Young people and adults who fly indoors want a small quadcopter that they can bump into walls, fly in a dark room and pick up by its cage. The product is a caged mini quadcopter with a ring of light, for ages 14 and up. It must hold its own height, do flips, and obey our present 2.4 GHz handset. The light must show from every side. A spent battery is swapped for a spare by hand, without tools, and is charged outside the craft on our present USB lead.

We are a toy maker with our own moulding shop and hand assembly lines. Our tools open along one line only, and we have no toolmakers to spare for side-moving cores. Assembly is by people with a few weeks' training, so parts should go together one way only.

| Need | Target or limit |
|---|---|
| Yearly volume | 200,000 |
| Carton tray | at most 135 mm across, 45 mm high |
| Flying mass | at most 45 g |
| Supply | 3.7 V, about 9 W in hover |
| Flight on one charge | up to 10 minutes (0.16 h) |
| Bump against a wall | 1 m/s, rotors keep turning |
| Fall on a hard floor | 1 m, nothing broken or bent |
| Pull to free the battery | at most 12 N |
| Charging lead | keyed BT2.0, two 1 mm round pins at 2 mm pitch |
| Factory cost without handset | at most US$6 |

The designer's answer:

**1. What 38 g asks of four rotors**

I aim at 38 g. The body stands in the draught and costs about a tenth of the thrust, so each rotor must give 38 / 4 / 0.9 = 10.6 g in hover. A wall at 1 m/s brings ½ × 0.038 × 1² = 0.019 J. A fall of 1 m brings 0.038 × 9.81 × 1 = 0.37 J, about twenty times as much. The bump sets the gaps round the blades, and the fall is the hard case for the struts.

**2. Rotors smaller than the tray allows**

The motors stand on a 44 mm square and turn 39.5 mm propellers, which leaves 4.5 mm between neighbouring discs. The full 135 mm tray would take a 48.5 mm square and 44 mm propellers. For the same thrust, torque grows with diameter: the 0.54 mN m that hover takes (see 3) would become 0.54 × 44 / 39.5 = 0.60, and the motor is rated for only 0.45 for long. The ring and struts would also be heavier. I keep the small propellers.

**3. The cheapest drive that hovers**

Each propeller is pressed straight onto a brushed coreless motor, 6 × 15 mm with a 0.8 mm shaft. Brushless motors would last longer, but need four three-phase drivers where a brushed motor needs one transistor each. Gears would add wheels, shafts and bearings. The US$6 aim decides against both.

- Torque constant: 60 / (2π × 55,000 / 3.7) = 0.64 mN m/A.
- Hover: current follows thrust, so 1.3 × 10.6 / 16.5 = 0.84 A in each motor, or 0.54 mN m before friction. Even less some friction that is likely above the 0.45 that it can give for long, so a stronger motor is needed, and its heat and wear must be tested.
- Full throttle on a full cell: about 1.3 A, or 0.83 mN m before friction. This is about the motor's short-time limit of 0.8.
- Estimated thrust: 16.5 g each on a full cell and 14 g at half charge. Less the tenth lost to the body, four give 1.56 and 1.33 times the weight.

The motor's own bushes carry the shaft. Diagonal rotors turn alike and neighbours oppositely, so the four reaction torques cancel.

**4. Ten minutes against a flip**

The cell is a 350 mAh lithium polymer pouch of 9.2 g. In hover the transistors are on for about three quarters of the time, so the cell gives 4 × 0.84 × 0.75 = 2.5 A. It is empty after 0.35 / 2.5 = 0.14 h, or 8.4 minutes, and about 7 minutes are usable with a reserve to land on. A 500 mAh cell would add 3.9 g. Thrust at half charge would fall to 50.4 / 41.9 = 1.20 times the weight, and hover current would rise to about 2.9 A. That empties it in 0.5 / 2.9 = 0.17 h, or 10.3 minutes, so with a reserve to land on it would still miss ten. Ten usable minutes take about 680 mAh: 330 × 3.9 / 150 = 8.6 g more, so 46.6 g in all, 2.5 × (46.6 / 38)^1.5 = 3.4 A, and 0.68 / 3.4 = 0.2 h until empty. That is over the 45 g allowed, even with the present motors. I want a quarter in reserve to catch the craft after a flip, and keep the small cell.

**5. A battery that goes in one way**

A loose pouch on a wire would be cheaper, but the user would pull at its leads and could dent it. I shut the cell in a welded ABS module, 21.5 × 12 × 39 mm, that slides in from the rear with 0.2 mm of play at each side. The cell has 1 mm above it to swell into. The keyed BT2.0 socket in the module's nose serves both the craft and the charging lead. A tooth on a springy leaf of the belly catches 0.55 mm behind a bump on the module.

**6. Two shells that close round everything**

A chassis with a loose canopy would need separate caps to hold the motors. Instead two PP shells meet 14 mm above the floor. The battery lies at 5.3 to 17.3 mm and the flight board on posts at 17.5 mm, with its switch under the crown. Each motor is gripped by a slit cup, bored 0.09 mm under the can, and steadied higher up by four ribs. Eight barbs beside the motors and two screws hold the shells together.

**7. One ring as lamp and bumper**

Four separate hoops would be smaller, but need four light strips. One ring takes one strip with twelve LEDs. Its inner wall is moulded with the upper shell, and a translucent diffuser snaps over it.

The blade tips reach 50.9 mm from the centre and the struts' inner faces stand at 54.4 mm, so the tightest gap is 3.5 mm. A ring of 120 mm would leave only 1.5 mm. To stop the craft within that takes about 2 × 0.019 / 0.0015 = 25 N, at which I expect the ring just to reach the blades, so it is 124 mm across. The struts are solid, 4.6 × 2.8 mm, but for a 1.2 mm groove for leads and a 2.4 mm socket for the guard's peg, which weakens their ends.

**8. A cage with room for a finger on the button**

The domed guard has bars 2 to 2.2 mm wide and 1.1 mm thick, with a keel under the diagonal spokes and the middle ring. Its centre is open, 24.2 mm across, so that a finger reaches the power button. The middle ring runs level, about 8 mm above the blades. Lower arcs at front and rear would look sleeker, but leave only 5 mm, which about 3 N may close. They would also let the guard go on 90° out, whereas this one is alike on all four sides. Four barbed pegs lock it into the struts' ends. Their round backs bear on the sockets, so a pull on the dome does not draw the barbs off.

**9. Height, radio and leads**

One board carries the controller, radio, inertial sensor, motor transistors and a pressure sensor under foam, which holds height. A 31 mm wire is a quarter wave at 2.4 GHz. Two leads from each motor run through its arm, held by a 1 mm slot. The light's leads pass under the rear left motor and climb the strut's groove.

**Making, with tools that open along one line**

- At 200,000 a year all plastic pieces are injection moulded.
- Shells, PP: parted at the seam. Windows, loops and barbs are formed where steel meets steel, so no side cores are needed. The upper shell's nose is flame treated, so that ink holds, and pad printed with a warning.
- Diffuser, translucent PP: a ring of steel drops first, along the opening line. The lip then spreads 1.2% and strips off the core.
- Guard and propellers: PP. The guard's parting runs through every bar.
- Battery case, lid and button: ABS, which is stiff and welds well with ultrasound.
- Foam pads: die cut.
- Flight board: FR4, four layers, with the battery plug below and all other parts on top.
- Bought: motors, cell, protection board, connectors, switch, pressure sensor, LED strip and four 1.4 × 5 mm screws.

**Assembly and service**

1. Solder the cell and socket to the protection board, lower them into the case, add the pads and weld the lid.
2. Stick the LED strip round the ring's wall and put the button into the upper shell.
3. Lay the light's leads through the rear left cup and press in the motors.
4. Screw down the board and solder the leads to it.
5. Close the shells upside down, so that the button stays in, and drive two screws.
6. Press the light's leads into the groove, solder them to the strip and snap on the diffuser.
7. Press on the propellers, then the guard, and slide in the battery.

A fingernail frees the guard's barbs to reach a propeller. To change a motor, the guard, propellers and diffuser come off and the light's leads are unsoldered before the shells part.

**Check against the brief**

- Volume: not shown yet. Every moulded piece suits tools without side cores, but the cavities, cycle times and hands that 200,000 a year take must be worked out.
- Tray: met, 124 of 135 mm across and 40.2 of 45 mm high.
- Mass: met on an estimate of 38.3 g against 45 g, of which the ring's last 4 mm take 0.3 g, to be weighed again with stiffer arcs, deeper struts and stronger motors. If they add more than 50.4 / 1.25 − 38.3 = 2.0 g, or cost thrust to match, the quarter in reserve for flips is gone and the motors must also give more thrust.
- Supply: 3.7 V met. Hover works out at 2.5 × 3.7 = 9.25 W for the motors, and 9.7 W with the ring and the board, to be tested. If that stands, the buyer must say whether it still counts as about 9 W.
- Flight time: missed, about 7 minutes in hover with the ring lit, less some 4% for each gram that stiffer arcs, deeper struts and stronger motors add. Ten needs a larger cell, stronger motors and more than 45 g: will the buyer pay for them and raise that limit, or take the shorter flight?
- Wall at 1 m/s: to be tested. I expect the ring to give up to 2 mm of the 3.5 mm that it has.
- Fall of 1 m: missed at the worst place, as a landing on the ring can bend a strut. The struts must be deeper, also round the pegs' sockets, though not toward the blade tips, by what drop tests ask, at some cost in mass.
- Battery pull: to be tested; estimated at 6 to 9 N.
- Battery swap by hand: drawn without tools, by a lip under the module's cap; the grip on it is to be tested.
- Charging lead: met, as the module's socket is a keyed BT2.0 for two 1 mm round pins at 2 mm pitch.
- Light on every side: met, with an LED every 30°.
- Height hold, flips, the link to the handset and lifting by the cage: to be tested.
- Parts that fit one way only: missed for the propellers and motors, as both hands fit every place; only the colours of the motors' leads tell those apart. Each hand of motor needs its own keyed end and shaft, with cups and bores to match. The guard can't go on wrong, as its four turns are alike.
- Cost: not costed. Brushed direct drive, the one-piece upper shell and the snaps serve it.

Trade-offs, of which only the separate spots and the low belly are accepted:

- The motors probably run above their lasting torque in hover, which may shorten their life. They must give way to motors rated for at least 0.54 mN m, whose mass and cost are still to be worked out.
- The cage keeps walls out, but a finger fits between its bars, and reaches the blades from below and at the centre too. A warning printed on the nose says to stop the rotors before reaching for the craft, but it holds no finger back. If a blade cuts a soft test finger, the blades must be made blunter.
- About 3 × 8 / 5 = 5 N on an arc of the guard's middle ring may still bring it down to the blades. The arcs must be made stiffer, and be tested under a firm grip.
- The guard's barbs catch only 0.45 mm. If they let go when the craft is lifted or dropped, barbs and sockets must grow.
- The LEDs show as separate spots.
- The belly clears the floor by only 1 mm.

The printed warning, the deeper struts, the stiffer arcs, the stronger motors, the keyed fits of motors and propellers and any larger cell are not in the model that follows. Struts, arcs, stronger motors and the test of the blades hold up its release; the keyed fits and the buyer's answers must come before the tools.

design.py (build123d, millimetres) builds the pieces and their assembly, and ends with product, the parts list, where each made piece names the folder of its shop programs. Its other words: bodies: what moves as one, the first standing still; joins: how the copies of a body hold; joints: a tree, each at 0 in the pose drawn; holds_by: the pair that keeps a setting, or hand, or load; flexible: thin and springy; stops: copies that meet at the end of a range; followers: pushed along until they touch; cables: drawn only; order: each copy with the way it comes from, and how far; show: about six seconds of the product at work; comes_out: pulls right out; in_place: wound, tied or threaded where it sits; limbs: a latch, tab or flap that bends as part of its piece; yearly: how many are made in a year; spec: the ratings, loads, sizes and flows of such a product; drives: what moves each axis; balances: it walks, flies, swims or balances. Part 1 of 2:

FILE: design.py
"""S122 caged mini quadcopter with LED ring. The nose points to -y, so the craft's left is +x."""
import math
from functools import cache

from build123d import *


# Layout
MOTOR_PITCH = 44  # side of the rotor square
MOTOR_R = MOTOR_PITCH / math.sqrt(2)
ARM_ANGLES = {"rear left": 45, "rear right": 135, "front right": 225, "front left": 315}
SEAM_Z = 14  # frame and lower shell meet here
WALL, SKIN = 0.8, 1  # usual wall of the PP shells; least wall of the ABS pieces
DRAFT, SHUT_OFF = 1, 3  # degrees; the second where steel shuts on steel

# Egg-shaped body
EGG_HALF_W, EGG_FRONT, EGG_REAR, EGG_HALF_H = 18, 21, 25.5, 12  # measured from the crown's axis and the seam
EGG_Y = -1.6  # crown and power button
EGG_TAPER = 0.03  # the tail is slimmer than the nose
CANOPY_FULLNESS = (2.3, 2.2, 2.55)  # superellipse powers of side, front and rear
BELLY_H, BELLY_FULLNESS = 13, (3, 2.4, 2.6)
ARM_R, ARM_BLEND, ARM_ROOT_R = 3.1, 1, 24
CLIP_R, CLIP_GAP = 24.3, 1  # a slotted wall in each arm grips the leads and keeps them under the seam

# Motor, 6 x 15 coreless
MOTOR_D, MOTOR_L, MOTOR_FACE_Z = 6, 15, 22.2
SHAFT_D, SHAFT_OUT, SHAFT_IN = 0.8, 5, 12
NOSE_D, NOSE_H = 2.2, 0.5
MOTOR_END_Z = MOTOR_FACE_Z - MOTOR_L

# Pod top
POD_R, POD_BORE_R = 4.35, 3.6
POD_ROOF_Z = 22.4  # 0.2 over the can, so that the shells close on their seam
POD_TOP_Z = POD_ROOF_Z + WALL
POD_LID_R, POD_HOLE_D = 3.33, 4.2  # the lid ends inside the windows
POD_STEP_R, POD_BLEND = 4, 0.6  # the step round the lid; the blend into arm and strut
POD_WINDOW_W, POD_WINDOW_Z = 2.7, 18.5
POD_RIB_Z, POD_RIB_PLAY = 16.6, 0.03  # four ribs steady the can
LOOP_W, LOOP_GAP, LOOP_OUT, LOOP_BAR, LOOP_LOW_Z, LOOP_TOP_Z = 4.3, 2.7, 5.4, 0.7, 12.7, 16.6

# Pod cup
CUP_R, CUP_LOW_R, CUP_LOW_Z = 3.9, 3.7, 3.1
CUP_GRIP, CUP_GRIP_Z, CUP_MOUTH_R = 0.09, 10, 3.15  # the slit cup springs onto the can
CUP_WINDOW_Z = (6.8, 10.5)
TAB_W, TAB_IN, TAB_T, TAB_TOP_Z = 2.4, 3.92, 0.7, 15.6
BARB, BARB_PLAY = 0.4, 0.15
CHEEK_T, CHEEK_Z = 0.7, (6, 11.8)
FOOT_D = 2.6
DUCT_W, DUCT_OUT = 1.9, 3.9  # the motor leads rise here from under the can
LIGHT_ARM = "rear left"  # its cup has a second duct, so that the light's leads pass under the can and out
OUTLET_W, OUTLET_H = 1.2, 1  # they leave that duct below the seam

# Struts and ring
STRUT_W, STRUT_H, STRUT_BEND = 4.6, 2.8, 4
GROOVE_W, GROOVE_H = 1.2, 1.2  # a groove for leads under the solid strut
GROOVE_GAP, GROOVE_PIPS = 0.7, (40, 46, 53)  # pips at these radii pinch the leads in it
KNEE_R, SOCKET_R, SOCKET_BEND_Z, SOCKET_TOP_Z = 51.5, 57.2, 25.2, 28.3  # keeps the struts 3.5 off the blade tips
HOOK_HOLE_D = 2.4  # in the strut's end, for the guard's hook
RING_D, RING_TUBE_R, RING_Z, RING_WALL = 124, 4.7, 25.4, 0.7
RING_CORE_R = RING_D / 2 - RING_TUBE_R
RING_LIP_ANGLE = 36  # the diffuser curls this far under its equator, and so snaps 0.6 under the ledge
HOOP_IN, HOOP_T, HOOP_LOW_Z, HOOP_TOP_Z = 56.6, 0.85, 25, 30
LEDGE_R, LEDGE_Z, LEDGE_T, LEDGE_FLARE = 60.95, 23.85, 0.7, 0.2  # its edge follows the diffuser's curl
LEDGE_GATE_X = 60.7  # a flat on the ledge keeps the gate's vestige off the diffuser
SEAT_R, SEAT_W = 55.4, 1  # a gusset carries the guard's rim under each short spoke
REST_IN, REST_OUT, REST_TOP_Z = 59, 60.4, 27.9  # ribs that carry the diffuser
KEY_R, KEY_W, KEY_LOW_Z = 56.35, 2, 24.6  # the guard's hooks catch under these keys
LED_COUNT, STRIP_W, STRIP_T, STRIP_Z, STRIP_GAP = 12, 3, 0.2, 25.6, 4  # gap in degrees
STRIP_R = HOOP_IN + HOOP_T + 0.1
LED_SIZE = (0.8, 2, 1.25)  # 0805
LEAD_HOLE_R, LEAD_HOLE_D, LEAD_HOLE_ANGLE = 59, 1.6, 49

# Guard
GUARD_TOP_Z, GUARD_DOME_R = 40.7, 161
BAR_W, BAR_T, BAR_EDGE, BAR_CORNER = 2.2, 1.1, 0.2, 0.6
KEEL_W, KEEL_H = 0.8, 0.6  # a rib under the diagonal spokes and the middle ring
RIM_R, RIM_W, RIM_Z = 56.35, 1.1, (28.8, 30.1)
RIM_GATE_X = RIM_R - 0.3  # a flat on the rim keeps the gate's vestige off the ring
MID_R, MID_W, INNER_R, INNER_W = 31.2, 2.1, 13.1, 2  # two level rings, so that the guard is alike on all four sides
SPOKE_DROP = 0.5  # the short spokes start this far under the middle ring
HOOK_W, HOOK_BARB, HOOK_TIP_T, HOOK_LEAD = 1.2, 0.5, 0.4, 1.3  # tip and barb together pass the strut's socket
HOOK_BACK_R = KEY_R - HOOK_HOLE_D / 2  # the peg's root lies on the socket's wall without play, and the springy rim takes up the scatter
HOOK_FACE_R, HOOK_CATCH_Z = KEY_R - 0.05, KEY_LOW_Z - 0.2
SHOULDER_IN = 54.5

# Propeller
PROP_D, HUB_D, HUB_H, HUB_Z = 39.5, 3.7, 5.1, 23.4
PROP_BORE = SHAFT_D - 0.04  # press fit on the motor's plain 0.8 mm shaft
PROP_BORE_L = MOTOR_FACE_Z + SHAFT_OUT - HUB_Z  # the shaft's end stops on the floor, which keeps the hub off the motor
HUB_DIMPLE_D, HUB_DIMPLE_H = 1.2, 0.5
BLADE_ROOT, BLADE_Z, BLADE_SWEEP, BLADE_CAMBER = 0.9, 3.1, 0.7, 0.08
BLADE_CHORD = (2.6, 12.5)  # root and tip of the wedge that the elliptic tip rounds off
BLADE_PITCH = (32, 12.5)  # degrees at root and tip
BLADE_T = (0.95, 0.72)
BLADE_FACE = [(-1, 0.4), (-0.85, 1.3), (0, 0.8), (0.85, 1.3), (1, 0.4)]  # control points of a face, in half chords and half thicknesses
BLADE_ANGLES = {"rear left": -46.5, "rear right": 46.5, "front right": -45, "front left": 54.5}

# Battery module, measured from the tip of its cap (its own -y runs to the nose)
PACK_W, PACK_H, PACK_L, PACK_WALL = 21.5, 12, 39, 1
PACK_RIM_Z = PACK_H - SKIN
PACK_Y, PACK_Z, PACK_PLAY = 23.7, 5.3, 0.2
CAP_R, CAP_L, CAP_LIP, CAP_BEVEL = 13.7, 6.7, 2.9, 2.1
PACK_NOSE_W, PACK_NOSE_L = 13.8, 2.3
PACK_END_T = 1.2  # the walls of the nose and shoulders, which meet the bay's stops, and of the lip that is pulled
LEAD_IN, NOSE_LEAD = 30, 0.6  # degrees of the ramps that guide the module in, and their height on its nose
GUIDE_W, GUIDE_H = 9.7, 0.8
VENT_COUNT, VENT_PITCH, VENT_W, VENT_L, VENT_AT = 5, 4.5, 1.3, 4.6, (6.7, 13.3)
NOTCH_COUNT, NOTCH_W, NOTCH_DEPTH, NOTCH_H, NOTCH_AT = 6, 2, 1.3, 2.4, 9.5
ARROW_FROM, ARROW_TO, ARROW_W, ARROW_HEAD = 10.3, 20, 1.1, 2.4
DIMPLE_AT, DIMPLE_D, DIMPLE_H = 22.9, 1.2, 0.15
TONGUE_W, TONGUE_FROM, TONGUE_TO, TONGUE_SLIT = 5.9, 29.6, 35.3, 0.6  # fast at both ends, and too short to give the whole catch: the belly's leaf does the springing
BUMP_W, BUMP_H, BUMP_TO = 4.8, 0.7, 35.1
BUMP_LEAD, BUMP_FLAT, BUMP_L = 2, 0.7, 3.3  # a gentle ramp going in, a steeper one coming out
DIRECTOR_W, DIRECTOR_H = 0.5, 0.3  # the ridge on the lid that starts the ultrasonic weld
CELL_T, CELL_W, CELL_L, CELL_AT = 9, 18, 30, 5.1  # a 901830 pouch, 266 Wh/l, with 1 mm over it to swell into
TERRACE_L, TERRACE_T = 3, 0.3  # the pouch's top seal, within its length
CELL_TAB_W, CELL_TAB_T, CELL_TAB_L, CELL_TAB_PITCH = 2, 0.15, 3, 8.6  # folded down over the protection board
PCM_T, PCM_W, PCM_H, PCM_Z = 1.6, 18.6, 8.4, 1.1  # protection board under tape, upright under the pouch's seal
PCM_AT = PACK_L - PACK_NOSE_L - PACK_END_T - 0.1 - PCM_T
PCM_PLAY, PCM_RIB_T = 0.35, 1.1  # room behind the board, so that the thickest one drops to the floor of its drafted slot; the ribs there
CONTACT_PITCH, CONTACT_Z, PIN_D, PIN_L = 2, 7, 1, 3.2  # BT2.0 connector: 1 mm round pins at 2 mm pitch
SOCKET_W, SOCKET_H, SOCKET_L, SOCKET_KEY = 4.4, 2.4, PACK_L - PCM_AT - PCM_T, 0.7  # two cut corners key it in the plug's shroud
SHROUD_T, SHROUD_PLAY, SHROUD_ROOM = 0.65, 0.05, 0.3  # its wall, its play on the socket, and the room round it in the module's nose
SLEEVE_D, SLEEVE_AT, SLEEVE_GRIP = 1.5, 0.5, 0.02
PAD_SIZE, PAD_CORNER, PAD_AT = (14, 4, 1.5), 1, (8.5, 29)  # at the two ends of the cell, where it doesn't swell

# Battery bay and screws
BAY_HALF_W = PACK_W / 2 + PACK_PLAY
BAY_TOP_Z = PACK_Z + PACK_H + PACK_PLAY
BAY_FRONT_Y = PACK_Y - PACK_L + PACK_NOSE_L
BAY_REAR_Y = PACK_Y - CAP_L - PACK_PLAY
RAIL_X, RAIL_LEAD = GUIDE_W / 2 + PACK_PLAY, 1
SCOOP_Y = 7  # from here back the belly is open between the rails, so that a fingertip gets in front of the cap's lip
DETENT_Y, DETENT_CATCH = PACK_Y - BUMP_TO + BUMP_L - 0.1, 0.55  # a tooth behind the battery's bump
LEAF_W, LEAF_L, LEAF_T, LEAF_END, LEAF_SLOT = 7.6, 9, 1.4, 1.1, 1  # the tooth stands on a leaf of the belly
LEAF_ROOT_Y, LEAF_ROOT_Z, LEAF_TOP_Z = DETENT_Y - LEAF_L, 5, 8
TAIL_FLARE_Y, TAIL_FLARE = 11, 2.5  # from here back the bay's walls lean that many degrees, for the mould's shut-off
BELLY_VENTS, BELLY_VENT_SIZE, BELLY_VENT_PITCH, BELLY_VENT_Y = 3, (7, 1.3), 3, 0
SCREW_D, SCREW_L, SCREW_HEAD_D, SCREW_HEAD_H = 1.4, 5, 2.7, 1.15
PILOT_D, CLEAR_D, BOSS_D, WELL_D, SEAT_T = 1.1, 1.6, 2.9, 3.1, 0.9
SHELL_PILOT_L, BOARD_PILOT_L = 6, 10  # cored down toward the wall
SHELL_SCREWS = [(-13.9, 2.5), (13.9, 2.5)]
BOARD_SCREWS = [(-13, -4), (13, -4)]

# Flight board
BOARD_Z, BOARD_T = BAY_TOP_Z, 0.8
BOARD_TOP_Z = BOARD_Z + BOARD_T
BOARD_HALF_W, BOARD_FRONT, BOARD_REAR, BOARD_CORNER, BOARD_EAR_R = 11.8, -18.3, 17.5, 4.5, 2.1
SHROUD_W, SHROUD_H = (size + 2 * (SHROUD_PLAY + SHROUD_T) for size in (SOCKET_W, SOCKET_H))
PIN_DROP = BOARD_Z - PACK_Z - CONTACT_Z
PLUG_SIZE = (SHROUD_W, 2, PIN_DROP + SHROUD_H / 2)
PLUG_Y = PACK_Y - PACK_L - PACK_PLAY - PLUG_SIZE[1] / 2
PLUG_HOLE_D = 1.1
SWITCH_SIZE, PLUNGER_D, PLUNGER_H, KEY_TRAVEL = (4.2, 3.2, 1.8), 2, 0.7, 0.25
BARO_AT, BARO_SIZE = (-7.6, 0), (2, 2.5, 0.95)
FOAM_SIZE, FOAM_CORNER = (4, 4, 2), 0.8
MOTOR_PAD_X, MOTOR_PAD_Y, PAD_PITCH = 10.1, 10.2, 2  # a pair of solder pads toward each arm
LIGHT_PADS = [(MOTOR_PAD_X, 7.2), (MOTOR_PAD_X, 5.2)]
AERIAL_PAD = (-3.5, 15.8)
LEAD_D, LIGHT_LEAD_D, LEAD_BEND = 0.5, 0.4, 1.8

# Power button
BUTTON_D, BUTTON_TOP_Z, BUTTON_PLAY = 6.6, 26.6, 0.15
COLLAR_Z, FLANGE_D, STEM_D, BUTTON_KEY_W = 23.8, 8.2, 1.8, 1.2
BUTTON_FREE = 0.4  # between flange and collar, so that no stack of tolerances holds the key down
SYMBOL_R, SYMBOL_W, SYMBOL_DEPTH = 1.9, 0.55, 0.2
BUTTON_Z = BOARD_TOP_Z + SWITCH_SIZE[2] + PLUNGER_H

UP = (Align.CENTER, Align.CENTER, Align.MIN)
DOWN = (Align.CENTER, Align.CENTER, Align.MAX)


def lean(height, angle=DRAFT):
    """What a drafted wall gains over that height."""
    return height * math.tan(math.radians(angle))


def polar(radius, angle):
    return radius * math.cos(math.radians(angle)), radius * math.sin(math.radians(angle))


def on_arms(radius=0):
    return PolarLocations(radius, len(ARM_ANGLES), ARM_ANGLES["rear left"])


def dome_z(radius):
    """Top of the guard's dome."""
    return GUARD_TOP_Z - GUARD_DOME_R + math.sqrt(GUARD_DOME_R**2 - radius**2)


@cache
def egg(way, inset=0):
    """Half of the body, above (1) or below (-1) the seam, that far inside its skin."""
    height, powers = (EGG_HALF_H, CANOPY_FULLNESS) if way > 0 else (BELLY_H, BELLY_FULLNESS)
    with BuildPart() as half:
        for latitude in (0, 10, 20, 30, 40, 50, 60, 70, 79, 86):
            rise = math.sin(math.radians(latitude))
            side, front, rear = (
                (size - inset) * (1 - rise**n) ** (1 / n) * (1 - 0.02 * rise * (1 - rise))
                for size, n in zip((EGG_HALF_W, EGG_FRONT, EGG_REAR), powers)
            )
            turns = [polar(1, angle) for angle in range(90, 450, 30)]
            points = [(side * c * (1 - EGG_TAPER * s), EGG_Y + s * (rear + front) / 2 + s * s * (rear - front) / 2) for c, s in turns]
            with BuildSketch(Plane.XY.offset(SEAM_Z + way * rise * (height - inset))):
                with BuildLine():
                    add(Edge.make_spline([Vector(p) for p in points], periodic=True, parameters=list(range(len(points) + 1))))
                make_face()
        loft()
    return half.part


@cache
def arm(way, radius, start=MOTOR_R / 2, end=MOTOR_R):
    """Half of a round arm, from inside the body to the motor's axis."""
    with BuildPart() as half:
        with BuildSketch(Plane.YZ.offset(end)):
            with Locations((0, SEAM_Z)):
                Circle(radius)
                Rectangle(2 * radius, radius, align=(Align.CENTER, Align.MAX if way > 0 else Align.MIN), mode=Mode.SUBTRACT)
        extrude(amount=start - end)
    return half.part


@cache
def body_shell(way):
    """Half of the hollow body, with the blended roots of its four arms."""
    with BuildPart() as shell:
        add(egg(way))
        with on_arms():
            add(arm(way, ARM_R, end=ARM_ROOT_R))
        roots = [edge for face in shell.faces().filter_by(GeomType.CYLINDER) for edge in face.edges().filter_by(GeomType.BSPLINE)]
        fillet(roots, ARM_BLEND)
        add(egg(way, WALL), mode=Mode.SUBTRACT)
        with on_arms():
            add(arm(way, ARM_R - WALL), mode=Mode.SUBTRACT)
    return shell.part


@cache
def strut(width, height, past=0):
    """A bar, round above and flat below, from the motor's axis over the knee up to the ring."""
    top = SOCKET_TOP_Z + past
    with BuildPart() as bar:
        with BuildLine(Plane.XZ) as path:
            FilletPolyline(
                (MOTOR_R, SEAM_Z), (KNEE_R, SEAM_Z), (SOCKET_R, SOCKET_BEND_Z), (SOCKET_R + lean(top - SOCKET_BEND_Z), top), radius=STRUT_BEND
            )
        with BuildSketch(Plane.YZ.offset(MOTOR_R)):
            with Locations((0, SEAM_Z)):
                SlotOverall(2 * height, width, rotation=90)
                Rectangle(2 * width, height, align=(Align.CENTER, Align.MAX), mode=Mode.SUBTRACT)
        sweep(path=path.line)
    return bar.part


def strut_groove():
    """The way for leads under a strut. It leaves the root solid."""
    pip = (GROOVE_W - GROOVE_GAP) / 2 + 0.15
    with BuildPart() as groove:
        add(strut(GROOVE_W, GROOVE_H, 0.5))
        with Locations((MOTOR_R, 0)):
            Cylinder(POD_R + 1.5, SOCKET_TOP_Z, align=UP, mode=Mode.SUBTRACT)
        with Locations(*((radius, 0) for radius in GROOVE_PIPS)):
            with GridLocations(0, GROOVE_GAP + 2 * pip, 1, 2):
                Cylinder(pip, SOCKET_TOP_Z, align=UP, mode=Mode.SUBTRACT)
    return groove.part


def prism(points, width, plane=Plane.XZ, draft=0, at=SEAM_Z):
    """An outline on that plane, extruded evenly to both sides. With draft it has that width at that height, and widens upward."""
    with BuildPart() as block:
        with BuildSketch(plane):
            Polygon(*points, align=None)
        extrude(amount=width / 2 + abs(draft), both=True)
        if draft:
            with BuildSketch(Plane.YZ):
                low, high = (width / 2 + lean(way * EGG_HALF_H, draft) for way in (-1, 1))
                Polygon((-low, at - EGG_HALF_H), (low, at - EGG_HALF_H), (high, at + EGG_HALF_H), (-high, at + EGG_HALF_H), align=None)
            extrude(amount=RING_D, both=True, mode=Mode.INTERSECT)
    return block.part


def turned(points):
    """An outline of (radius, z), revolved about z."""
    with BuildPart() as body:
        with BuildSketch(Plane.XZ):
            Polygon(*points, align=None)
        revolve(axis=Axis.Z)
    return body.part


def rib(x0, x1, y0, y1, top, depth, angle=DRAFT / 2):
    """A drafted block with that top face; a negative depth makes it hang from above."""
    grow = lean(abs(depth), angle)
    with BuildPart() as block:
        for z, more in ((top, 0), (top - depth, grow)):
            with BuildSketch(Plane.XY.offset(z)):
                with Locations(((x0 + x1) / 2, (y0 + y1) / 2)):
                    Rectangle(abs(x1 - x0) + 2 * more, abs(y1 - y0) + 2 * more)
        loft(ruled=True)
    return block.part


def post(diameter, end, depth):
    """A drafted round post with that end; a negative depth makes it hang from above."""
    return turned([(0, end), (diameter / 2, end), (diameter / 2 + lean(abs(depth), DRAFT / 2), end - depth), (0, end - depth)])


def pilot(mouth, depth):
    """Hole for a thread-forming screw, with its lead-in; a negative depth runs upward."""
    lead = math.copysign(0.2, depth)
    return turned([(0, mouth), (PILOT_D / 2 + abs(lead), mouth), (PILOT_D / 2, mouth - lead), (PILOT_D / 2 - lean(abs(depth), 0.6), mouth - depth), (0, mouth - depth)])


def pod_bore():
    """The room round the motor; its upper cone shuts off the four windows."""
    return turned([(0, SEAM_Z), (POD_BORE_R, SEAM_Z), (POD_BORE_R - lean(POD_WINDOW_Z - SEAM_Z), POD_WINDOW_Z), (POD_LID_R, POD_ROOF_Z), (0, POD_ROOF_Z)])


def tab_slot(reach=POD_R + 0.1):
    """Room in the pod's wall for the cup's tab."""
    top = TAB_TOP_Z + 0.3
    return prism([(MOTOR_D / 2, SEAM_Z), (reach + lean(top - SEAM_Z, SHUT_OFF), SEAM_Z), (reach, top), (MOTOR_D / 2, top)], LOOP_GAP - 0.04, draft=-DRAFT)


@cache
def pod_top():
    """The upper half of a pod, before it is bored."""
    shoulder = POD_R - lean(POD_ROOF_Z - SEAM_Z)
    return turned([
        (0, SEAM_Z), (POD_R, SEAM_Z), (shoulder, POD_ROOF_Z - 0.1), (POD_STEP_R, POD_ROOF_Z - 0.05), (POD_STEP_R - 0.02, POD_TOP_Z - 0.25), (POD_STEP_R - 0.25, POD_TOP_Z), (0, POD_TOP_Z),
    ])


@cache
def pod_loop():
    """The stirrup in which a barb of the lower shell catches."""
    bar_in, past = LOOP_OUT - LOOP_BAR, LOOP_OUT + 0.1
    with BuildPart() as loop:
        for z in (LOOP_LOW_Z, SEAM_Z, LOOP_TOP_Z):
            less = lean(abs(z - SEAM_Z))
            with BuildSketch(Plane.XY.offset(z)):
                RectangleRounded(2 * (LOOP_OUT - less), LOOP_W - 2 * less, 0.4)
        loft(ruled=True)
        side = [(POD_BORE_R, SEAM_Z), (CUP_R + 0.1, SEAM_Z), (CUP_R + 0.15, LOOP_LOW_Z), (past, LOOP_LOW_Z), (past, LOOP_TOP_Z - 1.3), (POD_R, LOOP_TOP_Z), (POD_BORE_R, LOOP_TOP_Z)]
        add(prism(side, 2 * LOOP_W), mode=Mode.INTERSECT)
        add(prism([(0, LOOP_LOW_Z), (bar_in + 0.25, LOOP_LOW_Z), (bar_in + 0.02, LOOP_LOW_Z + 0.4), (bar_in, SEAM_Z), (0, SEAM_Z)], LOOP_GAP, draft=-DRAFT), mode=Mode.SUBTRACT)
        add(prism([(0, SEAM_Z), (past, SEAM_Z), (past, LOOP_TOP_Z), (0, LOOP_TOP_Z)], LOOP_GAP, draft=DRAFT), mode=Mode.SUBTRACT)
    return loop.part


@cache
def pod_window():
    with BuildPart() as window:
        with BuildSketch(Plane.YZ.offset(POD_R + 0.2)):
            with Locations((0, POD_WINDOW_Z + POD_WINDOW_W / 2)):
                Circle(POD_WINDOW_W / 2)
                Trapezoid(POD_WINDOW_W, POD_TOP_Z - POD_WINDOW_Z, 90 + DRAFT, align=(Align.CENTER, Align.MIN))
        extrude(amount=-POD_R / 2)
        add(pod_bore(), mode=Mode.SUBTRACT)
        add(turned([(0, POD_ROOF_Z), (POD_LID_R, POD_ROOF_Z), (POD_LID_R - 0.05, POD_TOP_Z + 2), (0, POD_TOP_Z + 2)]), mode=Mode.SUBTRACT)
    return window.part


@cache
def guard_seat():
    """A gusset on the ring's inner wall."""
    top, low, back = RIM_Z[0], HOOP_LOW_Z + 0.3, HOOP_IN + 0.3
    with BuildPart() as seat:
        add(rib(SEAT_R, back, -SEAT_W / 2, SEAT_W / 2, top, top - low, SHUT_OFF))
        add(prism([(SEAT_R - 0.2, top), (SEAT_R - 0.2, top - 0.3), (HOOP_IN, low - 0.2), (back, low - 0.2), (back, top)], 2 * SEAT_W), mode=Mode.INTERSECT)
    return seat.part


@cache
def hoop():
    """The ring's inner wall, with the ledge that the diffuser snaps over and the seats of the guard."""
    slope, outside = lean(HOOP_TOP_Z - HOOP_LOW_Z), HOOP_IN + HOOP_T
    with BuildPart() as wall:
        add(turned([
            (HOOP_IN - slope, HOOP_LOW_Z), (LEDGE_R, LEDGE_Z), (LEDGE_R + LEDGE_FLARE, LEDGE_Z + LEDGE_T), (STRIP_R, STRIP_Z - 0.1),
            (outside, HOOP_TOP_Z - 0.15), (outside - 0.15, HOOP_TOP_Z), (HOOP_IN, HOOP_TOP_Z),
        ]))
        rest = prism([(REST_IN, HOOP_LOW_Z - 0.2), (LEDGE_R - 0.1, LEDGE_Z + 0.4), (LEDGE_R - 0.15, REST_TOP_Z - 0.8), (REST_OUT, REST_TOP_Z), (REST_IN + 0.1, REST_TOP_Z)], WALL)
        with PolarLocations(0, LED_COUNT, ARM_ANGLES["rear left"]):
            add(rest)
        with PolarLocations(0, 1, ARM_ANGLES[LIGHT_ARM]):  # this one parts the ends of the LED strip
            add(prism([(outside - 0.2, HOOP_LOW_Z + 0.1), (REST_IN + 0.3, HOOP_LOW_Z - 0.2), (REST_IN + 0.3, REST_TOP_Z), (outside - 0.2, REST_TOP_Z)], WALL))
        with PolarLocations(0, 4):
            add(guard_seat())
        split(bisect_by=Plane.YZ.offset(LEDGE_GATE_X), keep=Keep.BOTTOM)
    return wall.part


def bay_mouth(way):
    """The opening in the tail for the battery, in the frame (1) or the lower shell (-1). Its roof rises toward the rear, as a funnel."""
    if way > 0:
        rear = PACK_Y + 1
        with BuildPart() as mouth:
            add(rib(-BAY_HALF_W, BAY_HALF_W, BAY_REAR_Y / 2, rear, BAY_TOP_Z + 1, BAY_TOP_Z + 1 - SEAM_Z, SHUT_OFF))
            roof = [(0, BAY_TOP_Z), (BAY_REAR_Y, BAY_TOP_Z), (rear + 1, BAY_TOP_Z + lean(rear + 1 - BAY_REAR_Y, 5))]
            add(prism([(0, 0), *roof, (rear + 1, 0)], 2 * PACK_W, Plane.YZ), mode=Mode.INTERSECT)
        return mouth.part
    return rib(-BAY_HALF_W, BAY_HALF_W, BAY_FRONT_Y, 2 * PACK_Y, PACK_Z, PACK_Z - BOARD_Z - 1)


@cache
def frame_leg():
    """Arm, pod top and strut along +x."""
    can_r = MOTOR_D / 2 + POD_RIB_PLAY
    can_rib = prism([(POD_BORE_R + 0.1, POD_RIB_Z), (can_r + 0.08, POD_RIB_Z + 1.2), (can_r, POD_ROOF_Z + 0.1), (POD_BORE_R + 0.1, POD_ROOF_Z + 0.1)], WALL, draft=DRAFT, at=POD_RIB_Z)
    key_back, key_in = SOCKET_R + 0.1, KEY_R - lean(SOCKET_TOP_Z - KEY_LOW_Z)
    with BuildPart() as leg:
        add([arm(1, ARM_R, ARM_ROOT_R), strut(STRUT_W, STRUT_H), Pos(MOTOR_R, 0) * Rot(0, 0, 90) * pod_top()])
        barrel = leg.faces().filter_by(GeomType.CONE).sort_by(SortBy.AREA)[-1]
        fillet(barrel.edges().filter_by(GeomType.CIRCLE, reverse=True).filter_by(lambda edge: abs(edge.center().Y) < ARM_R), POD_BLEND)
        add([arm(1, ARM_R - WALL), strut_groove(), Pos(KEY_R, 0) * post(HOOK_HOLE_D, SOCKET_TOP_Z + 0.5, SOCKET_TOP_Z - SEAM_Z)], mode=Mode.SUBTRACT)
        add(prism([(KEY_R, KEY_LOW_Z), (key_back, KEY_LOW_Z), (key_back, SOCKET_TOP_Z), (key_in, SOCKET_TOP_Z)], HOOK_HOLE_D + WALL))
        add(prism([(key_in, SOCKET_TOP_Z), (key_back, SOCKET_TOP_Z), (key_back, HOOP_TOP_Z), (HOOP_IN, HOOP_TOP_Z), (KEY_R, HOOP_TOP_Z - 0.3)], KEY_W))
        with Locations((MOTOR_R, 0)):
            add(pod_bore(), mode=Mode.SUBTRACT)
            with Locations((0, 0, POD_TOP_Z)):
                Cylinder(POD_HOLE_D / 2, 2 * WALL + 1, mode=Mode.SUBTRACT)
            with PolarLocations(0, 4, 45):
                add(can_rib)
            with PolarLocations(0, 4):
                add(pod_window(), mode=Mode.SUBTRACT)
            with PolarLocations(0, 2, 90):
                add(pod_loop())
                add(tab_slot(), mode=Mode.SUBTRACT)
    return leg.part


def canopy_fittings():
    """Two screw bosses, and the button's collar with its key"""
    key_y = EGG_Y + BUTTON_D / 2 + BUTTON_PLAY
    with BuildPart() as fittings:
        for x, y in SHELL_SCREWS:
            add([Pos(x, y) * post(BOSS_D, SEAM_Z, -EGG_HALF_H), rib(x, math.copysign(EGG_HALF_W, x), y - WALL / 2, y + WALL / 2, SEAM_Z, -EGG_HALF_H)])
        with Locations(*SHELL_SCREWS):
            add(pilot(SEAM_Z, -SHELL_PILOT_L), mode=Mode.SUBTRACT)
        with Locations((0, EGG_Y)):
            add(post(BUTTON_D + 2 * (BUTTON_PLAY + WALL), COLLAR_Z, -3))
        add(rib(-BUTTON_KEY_W / 2, BUTTON_KEY_W / 2, key_y - 0.2, key_y + WALL - 0.05, COLLAR_Z - 1.4, -3))
        add(egg(1, WALL / 2), mode=Mode.INTERSECT)
    return fittings.part


@cache
def make_frame():
    """Canopy, arms, pod tops, struts and the ring's inner wall, in one moulding."""
    with BuildPart() as wheel:
        with on_arms():
            add(frame_leg())
        add(hoop())
        with Locations((*polar(LEAD_HOLE_R, LEAD_HOLE_ANGLE), HOOP_LOW_Z)):
            Cylinder(LEAD_HOLE_D / 2, 3, mode=Mode.SUBTRACT)
    with BuildPart() as frame:
        add([body_shell(1), canopy_fittings()])
        with Locations((0, EGG_Y, COLLAR_Z - 2)):
            Cylinder(BUTTON_D / 2 + BUTTON_PLAY, EGG_HALF_H, align=UP, mode=Mode.SUBTRACT)
        add(bay_mouth(1), mode=Mode.SUBTRACT)
        add(wheel.part)
    return frame.part


def duct(grow):
    """The upright way for leads on the cup's inner side, that far outside its hollow."""
    low = CUP_LOW_Z + 1 + WALL - grow
    with BuildPart() as way:
        for z in (low, SEAM_Z):
            more = grow + lean(z - low)
            with BuildSketch(Plane.XY.offset(z)):
                with Locations((-0.5, 0)):
                    RectangleRounded(DUCT_OUT - 0.5 + more, DUCT_W + 2 * more, 0.3 + more, align=(Align.MAX, Align.CENTER))
        loft(ruled=True)
    return way.part


@cache
def cup(ducts):
    """The lower half of a pod with its foot and lead ducts, before it is bored."""
    with BuildPart() as body:
        add(turned([(0, 0), (FOOT_D / 2 - 0.05, 0), (FOOT_D / 2 + 0.05, CUP_LOW_Z), (CUP_LOW_R, CUP_LOW_Z), (CUP_R, SEAM_Z), (0, SEAM_Z)]))
        rims = body.edges().filter_by(GeomType.CIRCLE).group_by(Axis.Z)
        fillet(rims[1].sort_by(SortBy.RADIUS)[-1], 1)
        fillet(body.edges().filter_by(GeomType.CIRCLE).group_by(Axis.Z)[0], 0.4)
        with PolarLocations(0, ducts):
            add(duct(WALL))
    return body.part


def lead_outlet():
    """A notch in the rim of the outer duct."""
    return rib(MOTOR_D / 2, DUCT_OUT + 2 * WALL, -OUTLET_W / 2, OUTLET_W / 2, SEAM_Z - OUTLET_H, -OUTLET_H, SHUT_OFF)


@cache
def cup_room(ducts):
    grip, floor = (MOTOR_D - CUP_GRIP) / 2, CUP_LOW_Z + WALL
    with BuildPart() as room:
        add(turned([
            (0, WALL), (FOOT_D / 2 - WALL, WALL), (FOOT_D / 2 - WALL + 0.05, floor), (grip - 0.5, floor), (grip - 0.1, floor + 0.4),
            (grip, MOTOR_END_Z), (grip, CUP_GRIP_Z), (CUP_MOUTH_R - 0.08, CUP_GRIP_Z + 0.2), (CUP_MOUTH_R, SEAM_Z - 0.4), (CUP_MOUTH_R + 0.1, SEAM_Z), (0, SEAM_Z),
        ]))
        with PolarLocations(0, ducts):
            add(duct(0))
        if ducts > 1:
            add(lead_outlet())
        with PolarLocations(0, 4, 45):  # the can stands on these
            add(rib(MOTOR_D / 2 - 0.7, MOTOR_D / 2 + 0.2, -WALL / 2, WALL / 2, MOTOR_END_Z, MOTOR_END_Z - CUP_LOW_Z, DRAFT), mode=Mode.SUBTRACT)
    return room.part


def cup_slot():
    """The cup is open behind each tab; below the tab that leaves a window."""
    low, high = CUP_WINDOW_Z
    sill = CUP_LOW_R + (CUP_R - CUP_LOW_R) * (low - CUP_LOW_Z) / (SEAM_Z - CUP_LOW_Z)
    return prism([(MOTOR_D / 3, low), (sill + 0.01, low), (TAB_IN, high), (TAB_IN + lean(TAB_TOP_Z - high), TAB_TOP_Z), (MOTOR_D / 3, TAB_TOP_Z)], TAB_W, draft=DRAFT, at=low)


@cache
def cup_tab():
    """A springy tab with its barb, carried by two cheeks."""
    out, catch = TAB_IN + TAB_T, SEAM_Z + BARB_PLAY
    low, high = CHEEK_Z
    head = CUP_WINDOW_Z[1]
    with BuildPart() as tab:
        add(prism([(MOTOR_D / 2, low), (CUP_LOW_R - 0.3, low), (out - 0.12, low + 1), (out, high), (MOTOR_D / 2, high)], TAB_W + 2 * CHEEK_T, draft=DRAFT, at=low))
        add(prism([(CUP_LOW_R - 0.4, low - 1), (LOOP_OUT, low - 1), (LOOP_OUT, head), (CUP_LOW_R - 0.4, head)], TAB_W - 0.1, draft=-DRAFT, at=head), mode=Mode.SUBTRACT)
        add(prism([
            (TAB_IN - 0.1, high), (out, high), (out + 0.02, catch), (out + BARB, catch), (out + BARB, catch + 0.3), (out - 0.05, TAB_TOP_Z), (TAB_IN - 0.1, TAB_TOP_Z),
        ], TAB_W - 0.05, draft=-DRAFT, at=high))
    return tab.part


def bay_ramp():
    """The ends of the rails and of the bay's floor slope away, and lift a module that comes in low."""
    start, low = BAY_REAR_Y - RAIL_LEAD / lean(1, LEAD_IN), PACK_Z - RAIL_LEAD
    return prism([(start, PACK_Z), (BAY_REAR_Y, low), (2 * PACK_Y, low), (2 * PACK_Y, PACK_Z + 1), (start, PACK_Z + 1)], 2 * BAY_HALF_W - 0.1, Plane.YZ)


def tail_cuts():
    """Where the battery, the lip of its cap and the finger that pulls it pass through the lower shell."""
    with BuildPart() as scoop:
        with BuildSketch():
            with Locations((0, SCOOP_Y)):
                RectangleRounded(2 * RAIL_X - 0.1, PACK_Y, RAIL_X - 1, align=(Align.CENTER, Align.MIN))
        extrude(amount=PACK_Z + 1)
    return [
        rib(-BAY_HALF_W, BAY_HALF_W, TAIL_FLARE_Y, 2 * PACK_Y, PACK_Z, PACK_Z - SEAM_Z, TAIL_FLARE),
        rib(-BAY_HALF_W + 0.15, BAY_HALF_W - 0.15, BAY_REAR_Y - 0.1, 2 * PACK_Y, 0, -PACK_Z - 1),
        bay_ramp(),
        scoop.part,
    ]


def ducts_of(name):
    return 2 if name == LIGHT_ARM else 1


@cache
def shell_leg(ducts):
    """Arm trough and pod cup along +x."""
    with BuildPart() as trough:
        add(arm(-1, ARM_R - WALL))
        for side in (-1, 1):
            add(rib(CLIP_R, CLIP_R + WALL, side * CLIP_GAP / 2, side * ARM_R, SEAM_Z - 0.2, ARM_R), mode=Mode.SUBTRACT)
    with BuildPart() as leg:
        add([arm(-1, ARM_R, ARM_ROOT_R), Pos(MOTOR_R, 0) * cup(ducts)])
        add(trough.part, mode=Mode.SUBTRACT)
        with Locations((MOTOR_R, 0)):
            with PolarLocations(0, 2, 90):
                add(cup_tab())
                add(cup_slot(), mode=Mode.SUBTRACT)
            add(cup_room(ducts), mode=Mode.SUBTRACT)
    return leg.part


def bay_ribs():
    """Walls, rails, stops and detent of the battery bay, and the screw posts"""
    depth, prop_x = BELLY_H + 4, PACK_NOSE_W / 2 + 0.7
    with BuildPart() as room:
        add(egg(-1, WALL / 2))
        with Locations((0, 0, SEAM_Z)):
            Box(2 * EGG_HALF_W, 2 * BAY_REAR_Y, depth, align=UP)
    ribs = []
    for side in (-1, 1):
        wall_in, wall_out = side * (BAY_HALF_W - 0.2), side * (BAY_HALF_W + WALL + 0.15)
        ribs += [
            rib(wall_in, side * (BAY_HALF_W + WALL + 0.1), BAY_FRONT_Y, PACK_Y, SEAM_Z, depth - 3),
            rib(wall_in, wall_out, BAY_FRONT_Y - WALL, TAIL_FLARE_Y - WALL, BOARD_Z, depth),
            rib(side * (PACK_NOSE_W / 2 + 0.6), wall_out, BAY_FRONT_Y - WALL, BAY_FRONT_Y + 0.2, BOARD_Z, depth),
            rib(side * prop_x, side * (prop_x + WALL), -EGG_REAR, BAY_FRONT_Y - WALL / 2, SEAM_Z, BELLY_H),  # props the stop
            rib(wall_in, wall_out + side * 0.3, TAIL_FLARE_Y - 0.5, PACK_Y, SEAM_Z, depth - 3),
            rib(side * RAIL_X, side * (RAIL_X + WALL), BAY_FRONT_Y + 0.5, PACK_Y, PACK_Z, PACK_Z),
        ]
    ribs += [Pos(x, y) * post(BOSS_D, BOARD_Z, depth) for x, y in BOARD_SCREWS]
    for x, y in SHELL_SCREWS:
        ribs += [Pos(x, y) * post(WELL_D + 2 * WALL, SEAM_Z, BELLY_H), rib(x, math.copysign(EGG_HALF_W - 0.1, x), y - WELL_D / 2, y + WELL_D / 2, SEAM_Z, BELLY_H)]
    crest = PACK_Z - GUIDE_H - BUMP_H + DETENT_CATCH
    tooth = [(-0.05, -4), (0, 0), (0.25, 0), (WALL + 0.05, -0.45), (WALL + 0.1, -4)]
    ribs.append(prism([(DETENT_Y + y, crest + z) for y, z in tooth], BUMP_W, Plane.YZ))
    ribs.append(rib(-WALL / 2, WALL / 2, -EGG_REAR, PLUG_Y - PLUG_SIZE[1] / 2 - 0.1, SEAM_Z, BELLY_H))  # backs the plug
    ribs.append(rib(-prop_x - WALL / 2, prop_x + WALL / 2, LEAF_ROOT_Y - WALL - 0.1, LEAF_ROOT_Y - 0.1, LEAF_TOP_Z, LEAF_TOP_Z))  # holds the leaf's root
    with BuildPart() as leaf:
        add(rib(-(LEAF_W + LEAF_SLOT) / 2, (LEAF_W + LEAF_SLOT) / 2, LEAF_ROOT_Y - WALL / 2, DETENT_Y + LEAF_END + LEAF_SLOT / 2, LEAF_TOP_Z - 1, LEAF_TOP_Z))
        add(egg(-1, LEAF_T), mode=Mode.SUBTRACT)
    with BuildPart() as bay:
        add([*ribs, leaf.part])
        with Locations(*BOARD_SCREWS):
            add(pilot(BOARD_Z, BOARD_PILOT_L), mode=Mode.SUBTRACT)
        add(room.part, mode=Mode.INTERSECT)
    return bay.part


def screw_well():
    with BuildPart() as well:
        add(post(WELL_D, SEAM_Z - SEAT_T, BELLY_H))
        with Locations((0, 0, SEAM_Z)):
            Cylinder(CLEAR_D / 2, 2 * SEAT_T + 1)
    return well.part


def belly_vents():
    """Vent slots, and the slot that frees the detent's leaf"""
    with BuildPart() as vents:
        with BuildSketch():
            with Locations((0, LEAF_ROOT_Y)):
                Rectangle(LEAF_W + 2 * LEAF_SLOT, LEAF_L + LEAF_END + LEAF_SLOT, align=(Align.CENTER, Align.MIN))
                Rectangle(LEAF_W, LEAF_L + LEAF_END, align=(Align.CENTER, Align.MIN), mode=Mode.SUBTRACT)
            with Locations((0, BELLY_VENT_Y)):
                with GridLocations(0, BELLY_VENT_PITCH, 1, BELLY_VENTS):
                    SlotOverall(*BELLY_VENT_SIZE)
        extrude(amount=LEAF_TOP_Z)
    return vents.part


@cache
def make_lower_shell():
    """Belly with the battery bay, arm troughs, pod cups and feet."""
    with BuildPart() as shell:
        add([body_shell(-1), bay_ribs()])
        add([bay_mouth(-1), *tail_cuts(), belly_vents(), *(Pos(x, y) * screw_well() for x, y in SHELL_SCREWS)], mode=Mode.SUBTRACT)
        add([Rot(0, 0, angle) * shell_leg(ducts_of(name)) for name, angle in ARM_ANGLES.items()])
    return shell.part


def make_diffuser():
    """The translucent outer ring. Its wall is even down to the lip, so that it strips off its core on the curl's own slope."""
    with BuildPart() as ring:
        with BuildSketch(Plane.XZ):
            with Locations((RING_CORE_R, RING_Z)):
                Circle(RING_TUBE_R)
                Circle(RING_TUBE_R - RING_WALL, mode=Mode.SUBTRACT)
            lip_r, lip_z = polar(2 * RING_TUBE_R, -RING_LIP_ANGLE)
            top = RING_Z + 2 * RING_TUBE_R
            Polygon((STRIP_R, RING_Z), (RING_CORE_R + lip_r, RING_Z + lip_z), (RING_CORE_R + lip_r, top), (STRIP_R, top), align=None, mode=Mode.INTERSECT)
        revolve(axis=Axis.Z)
    return ring.part


def dome(drop, thick):
    """A layer of the guard's dome."""
    reach = RIM_R + 1
    with BuildPart() as layer:
        with BuildSketch(Plane.XZ):
            with BuildLine():
                top = ThreePointArc(*((r, dome_z(r) - drop) for r in (0, MID_R, reach)))
                low = ThreePointArc(*((r, dome_z(r) - drop - thick) for r in (0, MID_R, reach)))
                Line(top @ 0, low @ 0)
                Line(top @ 1, low @ 1)
            make_face()
        revolve(axis=Axis.Z)
    return layer.part


def spoke_plan(start):
    """A spoke along +x, which flares into the rim."""
    with BuildSketch() as plan:
        Circle(RIM_R - 0.1)
        Circle(RIM_R - RIM_W + 0.02, mode=Mode.SUBTRACT)
        with Locations((start, 0)):
            Rectangle(RIM_R - RIM_W / 2 - start, BAR_W, align=(Align.MIN, Align.CENTER))
        fillet(plan.vertices().filter_by(lambda v: v.X > start + 1 and abs(abs(v.Y) - BAR_W / 2) < 0.01), BAR_CORNER)
        Rectangle(RIM_R, BAR_W + 2 * BAR_CORNER - 0.2, align=(Align.MIN, Align.CENTER), mode=Mode.INTERSECT)
    return plan.sketch


@cache
def guard_hook():
    """Shoulder and barbed peg under a diagonal spoke; a fingernail frees the barb from under the ring.
    The peg's round back bears in the strut's socket, so that a pull on the dome doesn't draw the barb off its key."""
    face, catch, root, tip = HOOK_FACE_R, HOOK_CATCH_Z, RIM_Z[0] + 0.2, HOOK_CATCH_Z - HOOK_LEAD
    back = lean(root - catch, SHUT_OFF)
    with BuildPart() as hook:
        for radius, z in ((face - HOOK_TIP_T, tip), (HOOK_BACK_R, SOCKET_TOP_Z)):
            with BuildSketch(Plane.XY.offset(z)):
                with Locations((radius, 0)):
                    Circle(HOOK_HOLE_D / 2, align=(Align.MIN, Align.CENTER))
        loft(ruled=True)
        add(prism([
            (SHOULDER_IN, root), (SHOULDER_IN, tip), (face, tip), (face + HOOK_BARB, catch - 0.3),
            (face + HOOK_BARB, catch), (face, catch), (face - back - 0.01, root),
        ], HOOK_W), mode=Mode.INTERSECT)
        with BuildSketch(Plane.XY.offset(SOCKET_TOP_Z)):
            with Locations(((SHOULDER_IN + face) / 2, 0)):
                RectangleRounded(face - SHOULDER_IN - 0.2, BAR_W - 0.1, 0.5)
        extrude(amount=RIM_Z[1] - SOCKET_TOP_Z - 0.1)
    return hook.part


def guard_notch():
    """The rim steps back at each key; the mould reaches the barb through here."""
    return rib(HOOK_FACE_R, RIM_R + 1, -KEY_W / 2 + 0.05, KEY_W / 2 - 0.05, HOOK_CATCH_Z, -7, SHUT_OFF)


def guard_keels():
    """Ribs under the diagonal spokes and the middle ring"""
    with BuildPart() as keels:
        with BuildSketch():
            Circle(MID_R + KEEL_W / 2)
            Circle(MID_R - KEEL_W / 2, mode=Mode.SUBTRACT)
            with on_arms(INNER_R):
                Rectangle(SHOULDER_IN + 0.5 - INNER_R, KEEL_W, align=(Align.MIN, Align.CENTER))
        extrude(amount=GUARD_TOP_Z)
        add(dome(BAR_T / 2, BAR_T / 2 + KEEL_H), mode=Mode.INTERSECT)
    return keels.part

@cache
def guard_spoke():
    """A diagonal spoke along +x, with bevelled edges and a haunch in each corner at the two rings. It lies 0.1 under their tops."""
    half, edge, haunch = BAR_W / 2 + 0.02, BAR_EDGE + 0.02, (MID_W + BAR_W) / 2 + BAR_CORNER
    section = [(-BAR_W, BAR_T), (BAR_W, BAR_T), (BAR_W, edge), (half, edge), (half - edge, 0), (edge - half, 0), (-half, edge), (-BAR_W, edge)]
    with BuildPart() as arch:
        with BuildSketch(Plane.YZ):
            Polygon(*((y, GUARD_TOP_Z - 0.1 - under) for y, under in section), align=None)
        revolve(axis=Axis((0, 0, GUARD_TOP_Z - GUARD_DOME_R), (0, 1, 0)), revolution_arc=30)
    with BuildPart() as spoke:
        with BuildSketch():
            add(spoke_plan(INNER_R - 1))
            with Locations((INNER_R, 0), (MID_R, 0)):
                Rectangle(haunch * math.sqrt(2), haunch * math.sqrt(2), rotation=45)
            Circle(INNER_R - 0.3, mode=Mode.SUBTRACT)
        extrude(amount=GUARD_TOP_Z + 1)
        add(arch.part, mode=Mode.INTERSECT)
    return spoke.part


def guard_ring(radius, width):
    """A level ring of the dome, with bevelled edges."""
    inner, outer = radius - width / 2, radius + width / 2
    corners = [(inner, BAR_T), (outer, BAR_T), (outer, BAR_EDGE), (outer - BAR_EDGE, 0), (inner + BAR_EDGE, 0), (inner, BAR_EDGE)]
    return turned([(r, dome_z(r) - under) for r, under in corners])


@cache
def make_guard():
    with BuildPart() as short_spokes:
        with BuildSketch():
            with PolarLocations(0, 4):
                add(spoke_plan(MID_R))
        extrude(amount=GUARD_TOP_Z)
        add(dome(SPOKE_DROP, BAR_T), mode=Mode.INTERSECT)
    with BuildPart() as guard:
        with BuildSketch(Plane.XZ):
            with Locations((RIM_R - RIM_W / 2, sum(RIM_Z) / 2)):
                rim = Rectangle(RIM_W, RIM_Z[1] - RIM_Z[0])
            fillet(rim.vertices().group_by(Axis.Y)[-1], BAR_EDGE)
        revolve(axis=Axis.Z)
        add([guard_ring(MID_R, MID_W), guard_ring(INNER_R, INNER_W), short_spokes.part, guard_keels()])
        with on_arms():
            add(guard_spoke())
            add(guard_hook())
            add(guard_notch(), mode=Mode.SUBTRACT)
        split(bisect_by=Plane.YZ.offset(RIM_GATE_X), keep=Keep.BOTTOM)
    return guard.part


def blade_section(span):
    """Radius, and the point at (along, across), where span runs from the root (0) to the tip (1), along from the trailing (-1)
    to the leading edge (1), and across from the lower (-1) to the upper face (1)."""
    def between(root, tip):
        return root + (tip - root) * span

    chord = between(*BLADE_CHORD) * math.sqrt(1 - span**2)
    rise = chord / between(*(1 / lean(1, angle) for angle in BLADE_PITCH))
    middle, height = -BLADE_SWEEP * span * (2.8 - 2.2 * span), BLADE_Z + 0.6 * span * (1.6 * span - 1)

    def point(along, across=0):
        return middle + along * chord / 2, height + along * rise / 2 + BLADE_CAMBER * chord * (0.7 - along**2) + across * between(*BLADE_T) / 2

    return between(BLADE_ROOT, PROP_D / 2), point


BLADE_SPANS = [math.sin(math.radians(angle)) for angle in range(0, 89, 8)]


@cache
def make_propeller_a():
    """Turns anticlockwise, seen from above."""
    with BuildPart() as blade:
        for radius, point in map(blade_section, BLADE_SPANS):
            with BuildSketch(Plane.YZ.offset(radius)):
                with BuildLine():
                    for face in (1, -1):
                        Bezier(*(point(face * along, face * across) for along, across in BLADE_FACE))
                        Line(point(face, face * BLADE_FACE[0][1]), point(face, -face * BLADE_FACE[0][1]))
                make_face()
        loft()
    with BuildPart() as propeller:
        add(turned([(0, 0), (HUB_D / 2 - 0.1, 0), (HUB_D / 2, BLADE_Z), (HUB_D / 2 - 0.04, HUB_H), (0, HUB_H)]))
        fillet(propeller.edges().group_by(Axis.Z)[-1], 0.7)
        with PolarLocations(0, 2):
            add(blade.part)
        add(turned([(0, 0), (PROP_BORE / 2 + 0.3, 0), (PROP_BORE / 2, 0.3), (PROP_BORE / 2, PROP_BORE_L), (0, PROP_BORE_L)]), mode=Mode.SUBTRACT)
        with Locations((0, 0, HUB_H)):
            Hole(HUB_DIMPLE_D / 2, HUB_DIMPLE_H)
    return propeller.part


def make_propeller_b():
    """Turns clockwise, seen from above."""
    with BuildPart() as propeller:
        add(mirror(make_propeller_a(), about=Plane.XZ, mode=Mode.PRIVATE))
    return propeller.part


def make_power_button():
    """Its origin is the foot of the stem, on the switch."""
    top, flange, r = BUTTON_TOP_Z - BUTTON_Z, COLLAR_Z - BUTTON_FREE - BUTTON_Z, BUTTON_D / 2
    under = top - SKIN
    with BuildPart() as button:
        add(turned([
            (0, 0), (STEM_D / 2, 0), (STEM_D / 2 + lean(under), under), (r - SKIN - 0.05, under), (r - SKIN, flange - SKIN),
            (FLANGE_D / 2, flange - SKIN), (FLANGE_D / 2, flange), (r, flange), (r - 0.04, top), (0, top),
        ]))
        fillet(button.edges().group_by(Axis.Z)[-1], 0.3)
        with Locations((0, r, flange)):  # notch for the canopy's key
            Box(BUTTON_KEY_W + 0.3, r, flange, align=(Align.CENTER, Align.MIN, Align.MAX), mode=Mode.SUBTRACT)
        with BuildSketch(Plane.XY.offset(top)):
            Circle(SYMBOL_R + SYMBOL_W / 2)
            Circle(SYMBOL_R - SYMBOL_W / 2, mode=Mode.SUBTRACT)
            Polygon((0, 0), (-r, -r), (r, -r), align=None, mode=Mode.SUBTRACT)
            with Locations((0, -SYMBOL_R / 2)):
                SlotOverall(SYMBOL_R + SYMBOL_W, SYMBOL_W, rotation=90)
        extrude(amount=-SYMBOL_DEPTH, mode=Mode.SUBTRACT)
    return button.part


def pack_outline(inset, z):
    """The battery module's plan at that height, that far inside its skin."""
    front = inset * PACK_END_T / PACK_WALL
    with BuildSketch(Plane.XY.offset(z)) as plan:
        with Locations((0, -CAP_R)):
            Circle(CAP_R - inset)
            Rectangle(PACK_W - 2 * inset, 2 * CAP_R, mode=Mode.INTERSECT)
            Rectangle(PACK_W - 2 * inset, PACK_L - PACK_NOSE_L - CAP_R - front, align=(Align.CENTER, Align.MAX))
            Rectangle(PACK_NOSE_W - 2 * front, PACK_L - CAP_R - front, align=(Align.CENTER, Align.MAX))
        corners = plan.vertices().group_by(Axis.Y)
        fillet(corners[0] + corners[1].filter_by(lambda v: abs(v.X) > PACK_NOSE_W / 2), 1.5 - inset)
    return plan.sketch


def pack_body(inset, low, high):
    """The module between two heights, drafted from the rim down."""
    with BuildPart() as body:
        loft([pack_outline(inset + lean(PACK_RIM_Z - z, DRAFT / 2), z) for z in (low, high)], ruled=True)
    return body.part


def cap_lip(inset):
    """The crescent under the cap, by which a finger pulls the module."""
    with BuildPart() as lip:
        with Locations((0, -CAP_R, inset)):
            Cone(CAP_R - CAP_BEVEL - inset * 0.6, CAP_R - 0.2 - inset, CAP_LIP, align=DOWN)
        with Locations((0, -CAP_L + inset, 0)):
            Box(PACK_W - 0.4 - 2 * inset, CAP_R, 4 * CAP_LIP, align=(Align.CENTER, Align.MIN, Align.CENTER), mode=Mode.INTERSECT)
    return lip.part


def pack_guide(inset):
    with BuildPart() as guide:
        with BuildSketch(Plane.XY.offset(inset - GUIDE_H)) as plan:
            with Locations((0, -CAP_L - inset)):
                Rectangle(GUIDE_W - 2 * inset, PACK_L - CAP_L - 0.15 - 2 * inset, align=(Align.CENTER, Align.MAX))
            fillet(plan.vertices().group_by(Axis.Y)[0], 2 - inset)
        extrude(amount=GUIDE_H + PACK_WALL)
    return guide.part


def pack_notches():
    """Vents in the two lower edges."""
    with BuildPart() as notches:
        with BuildSketch(Plane.XY.offset(NOTCH_H)):
            with Locations((0, -NOTCH_AT - (NOTCH_COUNT - 1) * VENT_PITCH / 2)):
                with GridLocations(PACK_W, VENT_PITCH, 2, NOTCH_COUNT):
                    RectangleRounded(2 * NOTCH_DEPTH, NOTCH_W, 0.25)
        extrude(amount=-NOTCH_H - GUIDE_H, taper=-SHUT_OFF)
    return notches.part


def socket_notch():
    """The opening in the nose, through which the plug's shroud reaches the socket."""
    half, sill = SHROUD_W / 2 + SHROUD_ROOM, CONTACT_Z - SHROUD_H / 2 - SHROUD_ROOM
    return rib(-half, half, -PACK_L - 1, -PACK_L + 2, sill, sill - PACK_H, SHUT_OFF)


def nose_ramp(y, z, way):
    """What a lead-in takes off a front edge at that place, below (-1) or above (1)."""
    run = NOSE_LEAD / lean(1, LEAD_IN)
    return prism([(y - run, z - 2 * way * NOSE_LEAD), (y + 1.1 * run, z + 0.1 * way * NOSE_LEAD), (y - run, z + 0.1 * way * NOSE_LEAD)], 2 * PACK_W, Plane.YZ)


def make_battery_case():
    """Its origin is the tip of the cap, on the underside."""
    rim, floor = PACK_RIM_Z, -GUIDE_H
    with BuildPart() as case:
        add(pack_body(0, 0, rim))
        add(nose_ramp(-PACK_L, 0, -1), mode=Mode.SUBTRACT)
        add([cap_lip(0), pack_guide(0)])
        add(nose_ramp(-PACK_L, floor, -1), mode=Mode.SUBTRACT)
        add([pack_body(PACK_WALL, PACK_WALL, rim), cap_lip(PACK_END_T), pack_guide(SKIN + DIMPLE_H)], mode=Mode.SUBTRACT)
        for side in (-1, 1):  # the protection board lies between these and the shoulders, and they stop the cell
            add(rib(side * (PCM_W / 2 - 2), side * (PACK_W / 2 - 0.5), -PCM_AT + PCM_PLAY, -PCM_AT + PCM_PLAY + PCM_RIB_T, PCM_Z + PCM_H - 0.5, PCM_H))
        bump = [(BUMP_L, 0.1), (BUMP_L, 0), (BUMP_LEAD + BUMP_FLAT, -BUMP_H), (BUMP_LEAD, -BUMP_H), (0, 0), (0, 0.1)]
        add(prism([(y - BUMP_TO, floor + z) for y, z in bump], BUMP_W, Plane.YZ))
        with BuildSketch(Plane.XY.offset(PACK_WALL)):
            with Locations((0, -TONGUE_FROM)):
                with GridLocations(TONGUE_W + TONGUE_SLIT, 0, 2, 1):
                    Rectangle(TONGUE_SLIT, TONGUE_TO - TONGUE_FROM, align=(Align.CENTER, Align.MAX))
            with Locations((0, -(ARROW_FROM + ARROW_TO - ARROW_W) / 2)):
                SlotOverall(ARROW_TO - ARROW_FROM - ARROW_W, ARROW_W, rotation=90)
            Polygon((0, -ARROW_TO), (ARROW_HEAD / 2, ARROW_HEAD - ARROW_TO), (-ARROW_HEAD / 2, ARROW_HEAD - ARROW_TO), align=None)
            for side in (-1, 1):
                with Locations(*((side * VENT_AT[0], -VENT_AT[1] - k * VENT_PITCH) for k in range(VENT_COUNT))):
                    SlotOverall(VENT_L, VENT_W, rotation=side * 50)
        extrude(amount=-3, mode=Mode.SUBTRACT)
        add([pack_notches(), socket_notch()], mode=Mode.SUBTRACT)
        with Locations((0, -DIMPLE_AT, floor)):
            Hole(DIMPLE_D / 2, DIMPLE_H)
    return case.part


def energy_director():
    """A ridge under the lid, along the middle of the case's rim."""
    tip = 0.04
    with BuildPart() as ridge:
        for way, mode in ((-1, Mode.ADD), (1, Mode.SUBTRACT)):
            loft([pack_outline((PACK_WALL + way * width) / 2, z) for width, z in ((tip, PACK_RIM_Z - DIRECTOR_H), (DIRECTOR_W, PACK_RIM_Z))], ruled=True, mode=mode)
        add(socket_notch(), mode=Mode.SUBTRACT)
    return ridge.part
